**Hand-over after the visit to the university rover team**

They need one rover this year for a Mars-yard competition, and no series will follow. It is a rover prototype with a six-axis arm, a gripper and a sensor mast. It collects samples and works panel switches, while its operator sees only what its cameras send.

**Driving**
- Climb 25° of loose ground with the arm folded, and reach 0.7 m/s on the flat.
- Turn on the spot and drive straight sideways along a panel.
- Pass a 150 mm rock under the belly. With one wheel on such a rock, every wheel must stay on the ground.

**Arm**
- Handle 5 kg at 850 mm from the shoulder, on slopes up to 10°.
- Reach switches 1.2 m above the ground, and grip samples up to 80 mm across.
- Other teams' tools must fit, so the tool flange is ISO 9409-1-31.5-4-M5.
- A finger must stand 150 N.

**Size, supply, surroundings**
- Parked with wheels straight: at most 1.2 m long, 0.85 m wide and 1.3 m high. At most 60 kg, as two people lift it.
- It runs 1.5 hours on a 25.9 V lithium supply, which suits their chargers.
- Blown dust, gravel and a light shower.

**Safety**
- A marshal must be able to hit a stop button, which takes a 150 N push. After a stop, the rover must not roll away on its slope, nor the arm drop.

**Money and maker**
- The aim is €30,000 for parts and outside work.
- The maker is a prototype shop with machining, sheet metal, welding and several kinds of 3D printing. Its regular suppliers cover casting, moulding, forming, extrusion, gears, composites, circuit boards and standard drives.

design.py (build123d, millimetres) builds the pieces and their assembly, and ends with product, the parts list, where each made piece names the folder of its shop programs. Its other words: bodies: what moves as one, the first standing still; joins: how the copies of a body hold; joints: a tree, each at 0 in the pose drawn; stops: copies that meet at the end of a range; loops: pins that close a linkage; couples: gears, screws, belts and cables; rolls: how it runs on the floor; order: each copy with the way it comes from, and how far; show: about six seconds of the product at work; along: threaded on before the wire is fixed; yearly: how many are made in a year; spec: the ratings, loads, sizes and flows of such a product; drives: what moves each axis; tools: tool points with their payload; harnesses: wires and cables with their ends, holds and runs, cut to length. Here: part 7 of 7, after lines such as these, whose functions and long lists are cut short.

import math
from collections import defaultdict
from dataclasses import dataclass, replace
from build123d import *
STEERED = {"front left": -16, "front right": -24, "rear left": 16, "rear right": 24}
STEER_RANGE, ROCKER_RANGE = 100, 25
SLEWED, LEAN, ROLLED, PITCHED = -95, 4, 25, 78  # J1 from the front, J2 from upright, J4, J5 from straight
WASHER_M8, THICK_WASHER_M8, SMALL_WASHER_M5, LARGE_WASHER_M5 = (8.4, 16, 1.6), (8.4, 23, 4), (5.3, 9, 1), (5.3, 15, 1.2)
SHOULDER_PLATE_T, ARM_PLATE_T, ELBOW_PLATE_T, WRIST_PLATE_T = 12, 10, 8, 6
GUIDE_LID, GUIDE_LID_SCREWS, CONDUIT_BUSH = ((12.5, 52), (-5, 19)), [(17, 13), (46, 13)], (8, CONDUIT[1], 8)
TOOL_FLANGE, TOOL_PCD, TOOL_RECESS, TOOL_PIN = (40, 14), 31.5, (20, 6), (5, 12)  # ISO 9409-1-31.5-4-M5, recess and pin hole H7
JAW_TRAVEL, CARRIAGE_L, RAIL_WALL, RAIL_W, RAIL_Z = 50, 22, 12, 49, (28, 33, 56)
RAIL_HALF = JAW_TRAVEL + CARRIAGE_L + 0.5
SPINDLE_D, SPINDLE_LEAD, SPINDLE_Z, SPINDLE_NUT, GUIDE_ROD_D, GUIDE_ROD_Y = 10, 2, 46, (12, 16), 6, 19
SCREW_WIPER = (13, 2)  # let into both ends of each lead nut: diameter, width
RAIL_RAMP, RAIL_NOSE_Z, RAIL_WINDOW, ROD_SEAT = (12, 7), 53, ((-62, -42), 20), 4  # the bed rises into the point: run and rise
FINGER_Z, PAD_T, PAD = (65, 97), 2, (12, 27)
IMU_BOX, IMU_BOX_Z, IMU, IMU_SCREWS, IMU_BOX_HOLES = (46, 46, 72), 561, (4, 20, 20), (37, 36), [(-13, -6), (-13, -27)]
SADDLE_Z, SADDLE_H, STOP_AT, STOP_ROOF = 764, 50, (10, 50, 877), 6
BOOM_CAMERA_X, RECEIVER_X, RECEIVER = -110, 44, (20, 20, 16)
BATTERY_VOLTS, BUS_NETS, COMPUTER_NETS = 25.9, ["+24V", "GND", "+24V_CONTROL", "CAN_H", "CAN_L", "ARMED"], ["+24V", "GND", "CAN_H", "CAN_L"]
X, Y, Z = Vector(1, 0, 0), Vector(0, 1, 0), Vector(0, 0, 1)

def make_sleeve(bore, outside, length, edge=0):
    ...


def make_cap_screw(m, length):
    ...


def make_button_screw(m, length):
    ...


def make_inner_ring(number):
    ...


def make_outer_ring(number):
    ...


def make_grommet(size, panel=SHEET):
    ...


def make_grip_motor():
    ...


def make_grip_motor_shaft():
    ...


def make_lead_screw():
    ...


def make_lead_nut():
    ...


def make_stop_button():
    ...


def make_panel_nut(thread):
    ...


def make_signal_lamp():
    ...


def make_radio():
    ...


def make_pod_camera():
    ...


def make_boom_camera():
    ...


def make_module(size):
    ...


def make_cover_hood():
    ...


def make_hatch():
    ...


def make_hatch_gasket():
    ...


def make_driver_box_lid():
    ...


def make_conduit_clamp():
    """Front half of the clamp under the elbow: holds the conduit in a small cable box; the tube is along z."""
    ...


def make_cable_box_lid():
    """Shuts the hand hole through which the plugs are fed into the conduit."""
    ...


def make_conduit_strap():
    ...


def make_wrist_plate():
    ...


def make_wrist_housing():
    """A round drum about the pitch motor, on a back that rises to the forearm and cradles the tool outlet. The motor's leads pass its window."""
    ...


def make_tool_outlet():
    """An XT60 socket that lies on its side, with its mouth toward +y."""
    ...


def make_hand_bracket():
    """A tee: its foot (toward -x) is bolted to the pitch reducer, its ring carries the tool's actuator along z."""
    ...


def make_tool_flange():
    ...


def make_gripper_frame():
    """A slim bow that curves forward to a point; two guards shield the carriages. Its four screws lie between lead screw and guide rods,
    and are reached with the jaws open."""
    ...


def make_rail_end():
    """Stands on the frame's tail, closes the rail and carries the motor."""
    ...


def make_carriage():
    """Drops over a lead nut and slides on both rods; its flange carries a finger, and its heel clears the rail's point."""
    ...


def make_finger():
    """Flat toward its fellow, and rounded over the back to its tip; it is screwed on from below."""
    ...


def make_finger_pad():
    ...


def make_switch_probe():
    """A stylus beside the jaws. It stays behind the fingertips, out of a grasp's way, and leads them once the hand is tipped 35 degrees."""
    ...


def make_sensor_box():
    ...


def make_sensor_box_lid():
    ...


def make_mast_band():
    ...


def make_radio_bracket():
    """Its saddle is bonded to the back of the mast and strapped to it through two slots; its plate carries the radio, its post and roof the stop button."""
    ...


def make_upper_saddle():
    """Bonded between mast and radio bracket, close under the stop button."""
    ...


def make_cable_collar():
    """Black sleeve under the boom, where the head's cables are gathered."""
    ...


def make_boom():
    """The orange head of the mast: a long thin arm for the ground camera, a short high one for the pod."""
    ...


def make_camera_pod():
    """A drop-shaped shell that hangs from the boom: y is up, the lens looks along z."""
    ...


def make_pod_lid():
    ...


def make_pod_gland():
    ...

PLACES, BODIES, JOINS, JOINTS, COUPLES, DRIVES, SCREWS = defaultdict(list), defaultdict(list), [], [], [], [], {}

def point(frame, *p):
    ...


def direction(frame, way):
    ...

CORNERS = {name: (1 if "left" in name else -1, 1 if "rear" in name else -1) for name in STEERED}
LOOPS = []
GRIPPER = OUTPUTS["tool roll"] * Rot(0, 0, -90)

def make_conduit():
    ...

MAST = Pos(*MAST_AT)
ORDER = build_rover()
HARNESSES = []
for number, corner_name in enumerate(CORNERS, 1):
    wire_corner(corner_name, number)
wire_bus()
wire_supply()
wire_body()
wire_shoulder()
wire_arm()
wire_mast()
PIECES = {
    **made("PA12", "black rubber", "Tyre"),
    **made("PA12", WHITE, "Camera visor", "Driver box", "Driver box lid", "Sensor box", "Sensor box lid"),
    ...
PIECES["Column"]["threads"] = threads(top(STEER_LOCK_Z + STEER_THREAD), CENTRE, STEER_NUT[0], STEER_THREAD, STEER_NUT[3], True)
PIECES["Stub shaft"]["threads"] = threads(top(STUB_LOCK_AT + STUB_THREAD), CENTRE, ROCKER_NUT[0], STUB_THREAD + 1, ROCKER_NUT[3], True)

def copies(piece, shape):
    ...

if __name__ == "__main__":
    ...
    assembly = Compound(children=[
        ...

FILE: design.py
        *copies("Conduit clamp", make_conduit_clamp()),  # Conduit clamp
        *copies("Conduit bush", make_sleeve(*CONDUIT_BUSH, 0.5)),  # Conduit bush
        *copies("Cable box lid", make_cable_box_lid()),  # Cable box lid
        *copies("Conduit strap", make_conduit_strap()),  # Conduit strap
        *copies("Conduit", make_conduit()),  # Conduit
        *copies("Wrist plate", make_wrist_plate()),  # Wrist plate
        *copies("Wrist housing", make_wrist_housing()),  # Wrist housing
        *copies("Tool outlet", make_tool_outlet()),  # Tool outlet
        *copies("Hand bracket", make_hand_bracket()),  # Hand bracket
        *copies("Hand grommet", make_grommet("hand", WRIST_PLATE_T)),  # Hand grommet
        *copies("Tool flange", make_tool_flange()),  # Tool flange
        *copies("Gripper frame", make_gripper_frame()),  # Gripper frame
        *copies("Tool pin", make_sleeve(0, *TOOL_PIN, 0.5)),  # Tool pin
        *copies("Small washer M5", make_sleeve(*SMALL_WASHER_M5)),  # Small washer M5
        *copies("Switch probe", make_switch_probe()),  # Switch probe
        *copies("Lead screw", make_lead_screw()),  # Lead screw
        *copies("Lead nut", make_lead_nut()),  # Lead nut
        *copies("Screw wiper", make_sleeve(SPINDLE_D, *SCREW_WIPER)),  # Screw wiper
        *copies("Carriage", make_carriage()),  # Carriage
        *copies("Finger", make_finger()),  # Finger
        *copies("Finger pad", make_finger_pad()),  # Finger pad
        *copies("Guide rod", make_sleeve(0, GUIDE_ROD_D, 2 * (RAIL_HALF + ROD_SEAT) - 1, 0.5)),  # Guide rod
        *copies("Bearing 684 outer ring", make_outer_ring("684")),  # Bearing 684 outer ring
        *copies("Bearing 684 inner ring", make_inner_ring("684")),  # Bearing 684 inner ring
        *copies("Rail end", make_rail_end()),  # Rail end
        *copies("Grip motor", make_grip_motor()),  # Grip motor
        *copies("Grip motor shaft", make_grip_motor_shaft()),  # Grip motor shaft
        *copies("Cap screw M5x20", make_cap_screw(5, 20)),  # Cap screw M5x20
        *copies("Cap screw M5x16", make_cap_screw(5, 16)),  # Cap screw M5x16
        *copies("Sensor box", make_sensor_box()),  # Sensor box
        *copies("Inertial sensor", make_module(IMU)),  # Inertial sensor
        *copies("Sensor box lid", make_sensor_box_lid()),  # Sensor box lid
        *copies("Radio bracket", make_radio_bracket()),  # Radio bracket
        *copies("Upper saddle", make_upper_saddle()),  # Upper saddle
        *copies("Mast band", make_mast_band()),  # Mast band
        *copies("Stop button", make_stop_button()),  # Stop button
        *copies("Panel nut M16", make_panel_nut(16)),  # Panel nut M16
        *copies("Radio", make_radio()),  # Radio
        *copies("Button screw M4x12", make_button_screw(4, 12)),  # Button screw M4x12
        *copies("Cable collar", make_cable_collar()),  # Cable collar
        *copies("Boom", make_boom()),  # Boom
        *copies("Signal lamp", make_signal_lamp()),  # Signal lamp
        *copies("Cap screw M3x16", make_cap_screw(3, 16)),  # Cap screw M3x16
        *copies("Satellite receiver", make_module(RECEIVER)),  # Satellite receiver
        *copies("Boom camera", make_boom_camera()),  # Boom camera
        *copies("Button screw M3x20", make_button_screw(3, 20)),  # Button screw M3x20
        *copies("Camera pod", make_camera_pod()),  # Camera pod
        *copies("Pod camera", make_pod_camera()),  # Pod camera
        *copies("Pod gland", make_pod_gland()),  # Pod gland
        *copies("Button screw M3x22", make_button_screw(3, 22)),  # Button screw M3x22
        *copies("Pod lid", make_pod_lid()),  # Pod lid
        *copies("Cover hood", make_cover_hood()),  # Cover hood

        *copies("Driver box lid", make_driver_box_lid()),  # Driver box lid
        *copies("Hatch gasket", make_hatch_gasket()),  # Hatch gasket
        *copies("Hatch", make_hatch()),  # Hatch
    ])

TOOL_POINT = point(GRIPPER, 0, 0, FINGER_Z[1] - 14)
STRAIGHT = {f"{name} steering": -angle for name, angle in STEERED.items()}
product = {
    "name": "Competition Mars rover with six-axis arm",
    "yearly": 1,
    "pieces": PIECES,
    "bodies": dict(BODIES),
    # "glue" is retaining compound on metal seats, and epoxy on carbon and printed pieces.
    "joins": JOINS,
    # The ranges of driven hinges are the controller's; with the arm folded it also keeps hand and forearm off the upper arm and the deck.
    "joints": JOINTS,
    "loops": LOOPS,
    "couples": COUPLES,
    # Rated torques are the lesser of motor and gearing: the 32 mm gearheads bear 8 Nm (12 peak), the slew's 15 (22), the strain wave reducers
    # 151, 34 and 7.7 Nm (261, 64 and 19 peak). Speeds are those without load; the controller holds the slew to its own.
    # Wheels: 102:1 at 67% efficiency, 7344 rpm at the motor; 5.2 A give 11 Nm and 6.3 A give 13.5, where a 30 degree climb asks 9 of each axle.
    # Steering: a corner's twin tyres share their axle and scrub, which asks 14.3 Nm of the most loaded corner (249 N, friction 0.8).
    # Without power the brakes hold 14 Nm at each axle (a 30 degree slope asks 7.5) and 12 Nm at each wrist axis (the payload asks 6.3).
    # The slew's slips at 37 Nm, 9.4 at its gearhead, and so guards that; shoulder and elbow have brakes too, and the jaws' lead screw locks itself.
    "drives": DRIVES,
    "stops": [{"joint": "left rocker", "at": ROCKER_RANGE, "between": ["Differential bar-1", "Buffer-2"]},
              {"joint": "left rocker", "at": -ROCKER_RANGE, "between": ["Differential bar-1", "Buffer-1"]},
              {"joint": "upper jaw", "at": 0, "between": ["Finger pad-1", "Finger pad-2"]},
              {"joint": "upper jaw", "at": JAW_TRAVEL, "between": ["Carriage-1", "Rail end-1"]}],
    "rolls": {"along": [0, -1, 0], "wheels": [[f"{name} wheels", f"Tyre-{2 * k + 1}", f"Tyre-{2 * k + 2}"] for k, name in enumerate(CORNERS)]},
    # Working limits, which the computer keeps by the inertial sensor and the arm's currents; in brackets, the slope at which the first wheel unloads:
    # 5 kg at full reach on 10 degrees (12); the empty arm in any pose on 15 (25);
    # folded and empty, 20 degrees on any heading (32) and 30 straight up or down (47).
    "tools": [{"on": "Gripper frame-1", "at": TOOL_POINT, "payload_kg": 5}],
    # Drives' rail: 25.9 V 20 Ah pack > main switch > 50 A fuse > contactor > power board (AWG8, XT90); 42 A with every axis at its rating.
    #   Its branches (AWG16), each with control rail, CAN pair and stop line: four corners 10 A, slew 5 A, boards 7 and 6 10 A, board 8 7.5 A.
    #   The last two cross the slew by the slip ring.
    #   A chopper on the power board burns braking energy in the brake resistor from 31.3 V (119 W, 5 A fuse). Every board reads the rail.
    # Logic rail: main switch > 5 A fuse > power board, ahead of the contactor: computer 4 A, control rail 2 A. A stop leaves these on.
    #   The control rail feeds stop circuit, signal lamp and each motor board's 5 V 1 A and 3.3 V 0.6 A, for its controller, Hall sensors and encoders.
    # The stop button drops a self-holding relay, and with it the contactor's coil and the stop line. On every motor board that line opens the brakes'
    #   return and turns the bridges off, so the brakes fall in even while the wheels generate. Only the start button arms the relay again; the drives'
    #   rail, which then feeds nothing, is precharged through 15 ohm to 85% in 65 ms. Three switches on the power board light the lamp, as told by CAN.
    # Each motor board has two bridges (8 A peak) and two fused brake switches; one 14-way plug an axis carries phases, brake, Hall sensors and encoder.
    #   Boards 1 to 4: wheel motor (5.2 A, 4.2 in each phase; 6.3 A peak) with brake, steering motor (2.5 A) and read head, by the corner's harness.
    #   Board 5: slew motor (2.5 A) with brake, and read head. Board 7 A: shoulder (3.6 A), brake and encoder, by the shoulder harness.
    #   Boards 6 to 8: elbow (2.2 A) and the three wrist axes (1.2 A) with their brakes and encoders, and the grip motor (0.9 A), by the arm harness.
    #   The grip channel's spare brake switch feeds the tool outlet on the wrist (0.35 A). Each axis and each bus has one jacketed cable.
    # The computer feeds five cameras, satellite receiver and inertial sensor by USB (5 V) and the radio by passive PoE.
    "harnesses": HARNESSES,
    # The body is wired while the tub is open, the arm once it stands. The leads of wheel motors, stators and slip ring come with their units;
    # the order lays them with the harnesses that they join
    "order": ORDER,
    "show": [{"move": STRAIGHT, "seconds": 0.7},
             {"move": {"roll": 400, "slew": -SLEWED, "elbow": 40, "forearm roll": ROLLED}, "seconds": 1.8},
             {"move": {"shoulder": 88, "elbow": 120, "wrist pitch": -106, "tool roll": 90, "upper jaw": JAW_TRAVEL}, "seconds": 1.8},
             {"move": {"upper jaw": 15}, "seconds": 0.7},
             {"move": {"shoulder": 15, "elbow": 85, "wrist pitch": -50, "slew": 140, "forearm roll": -40, "tool roll": 0}, "seconds": 1.8}],
    "spec": {"grams": 48000,
             "volts": BATTERY_VOLTS, "run_hours": 1.5, "mates": [["Tool flange-1", "PCD 31.5"]],
             "loads": [{"on": "Gripper frame-1", "newtons": 49, "way": [0, 0, -1], "at": TOOL_POINT},
                       {"on": "Finger-1", "newtons": 150, "way": direction(GRIPPER, X), "at": TOOL_POINT},
                       {"on": "Stop button-1", "newtons": 150, "way": [0, 0, -1], "at": point(MAST, *STOP_AT)},
                       {"joint": "shoulder", "newton_metres": 130}, {"joint": "elbow", "newton_metres": 34}]},
}
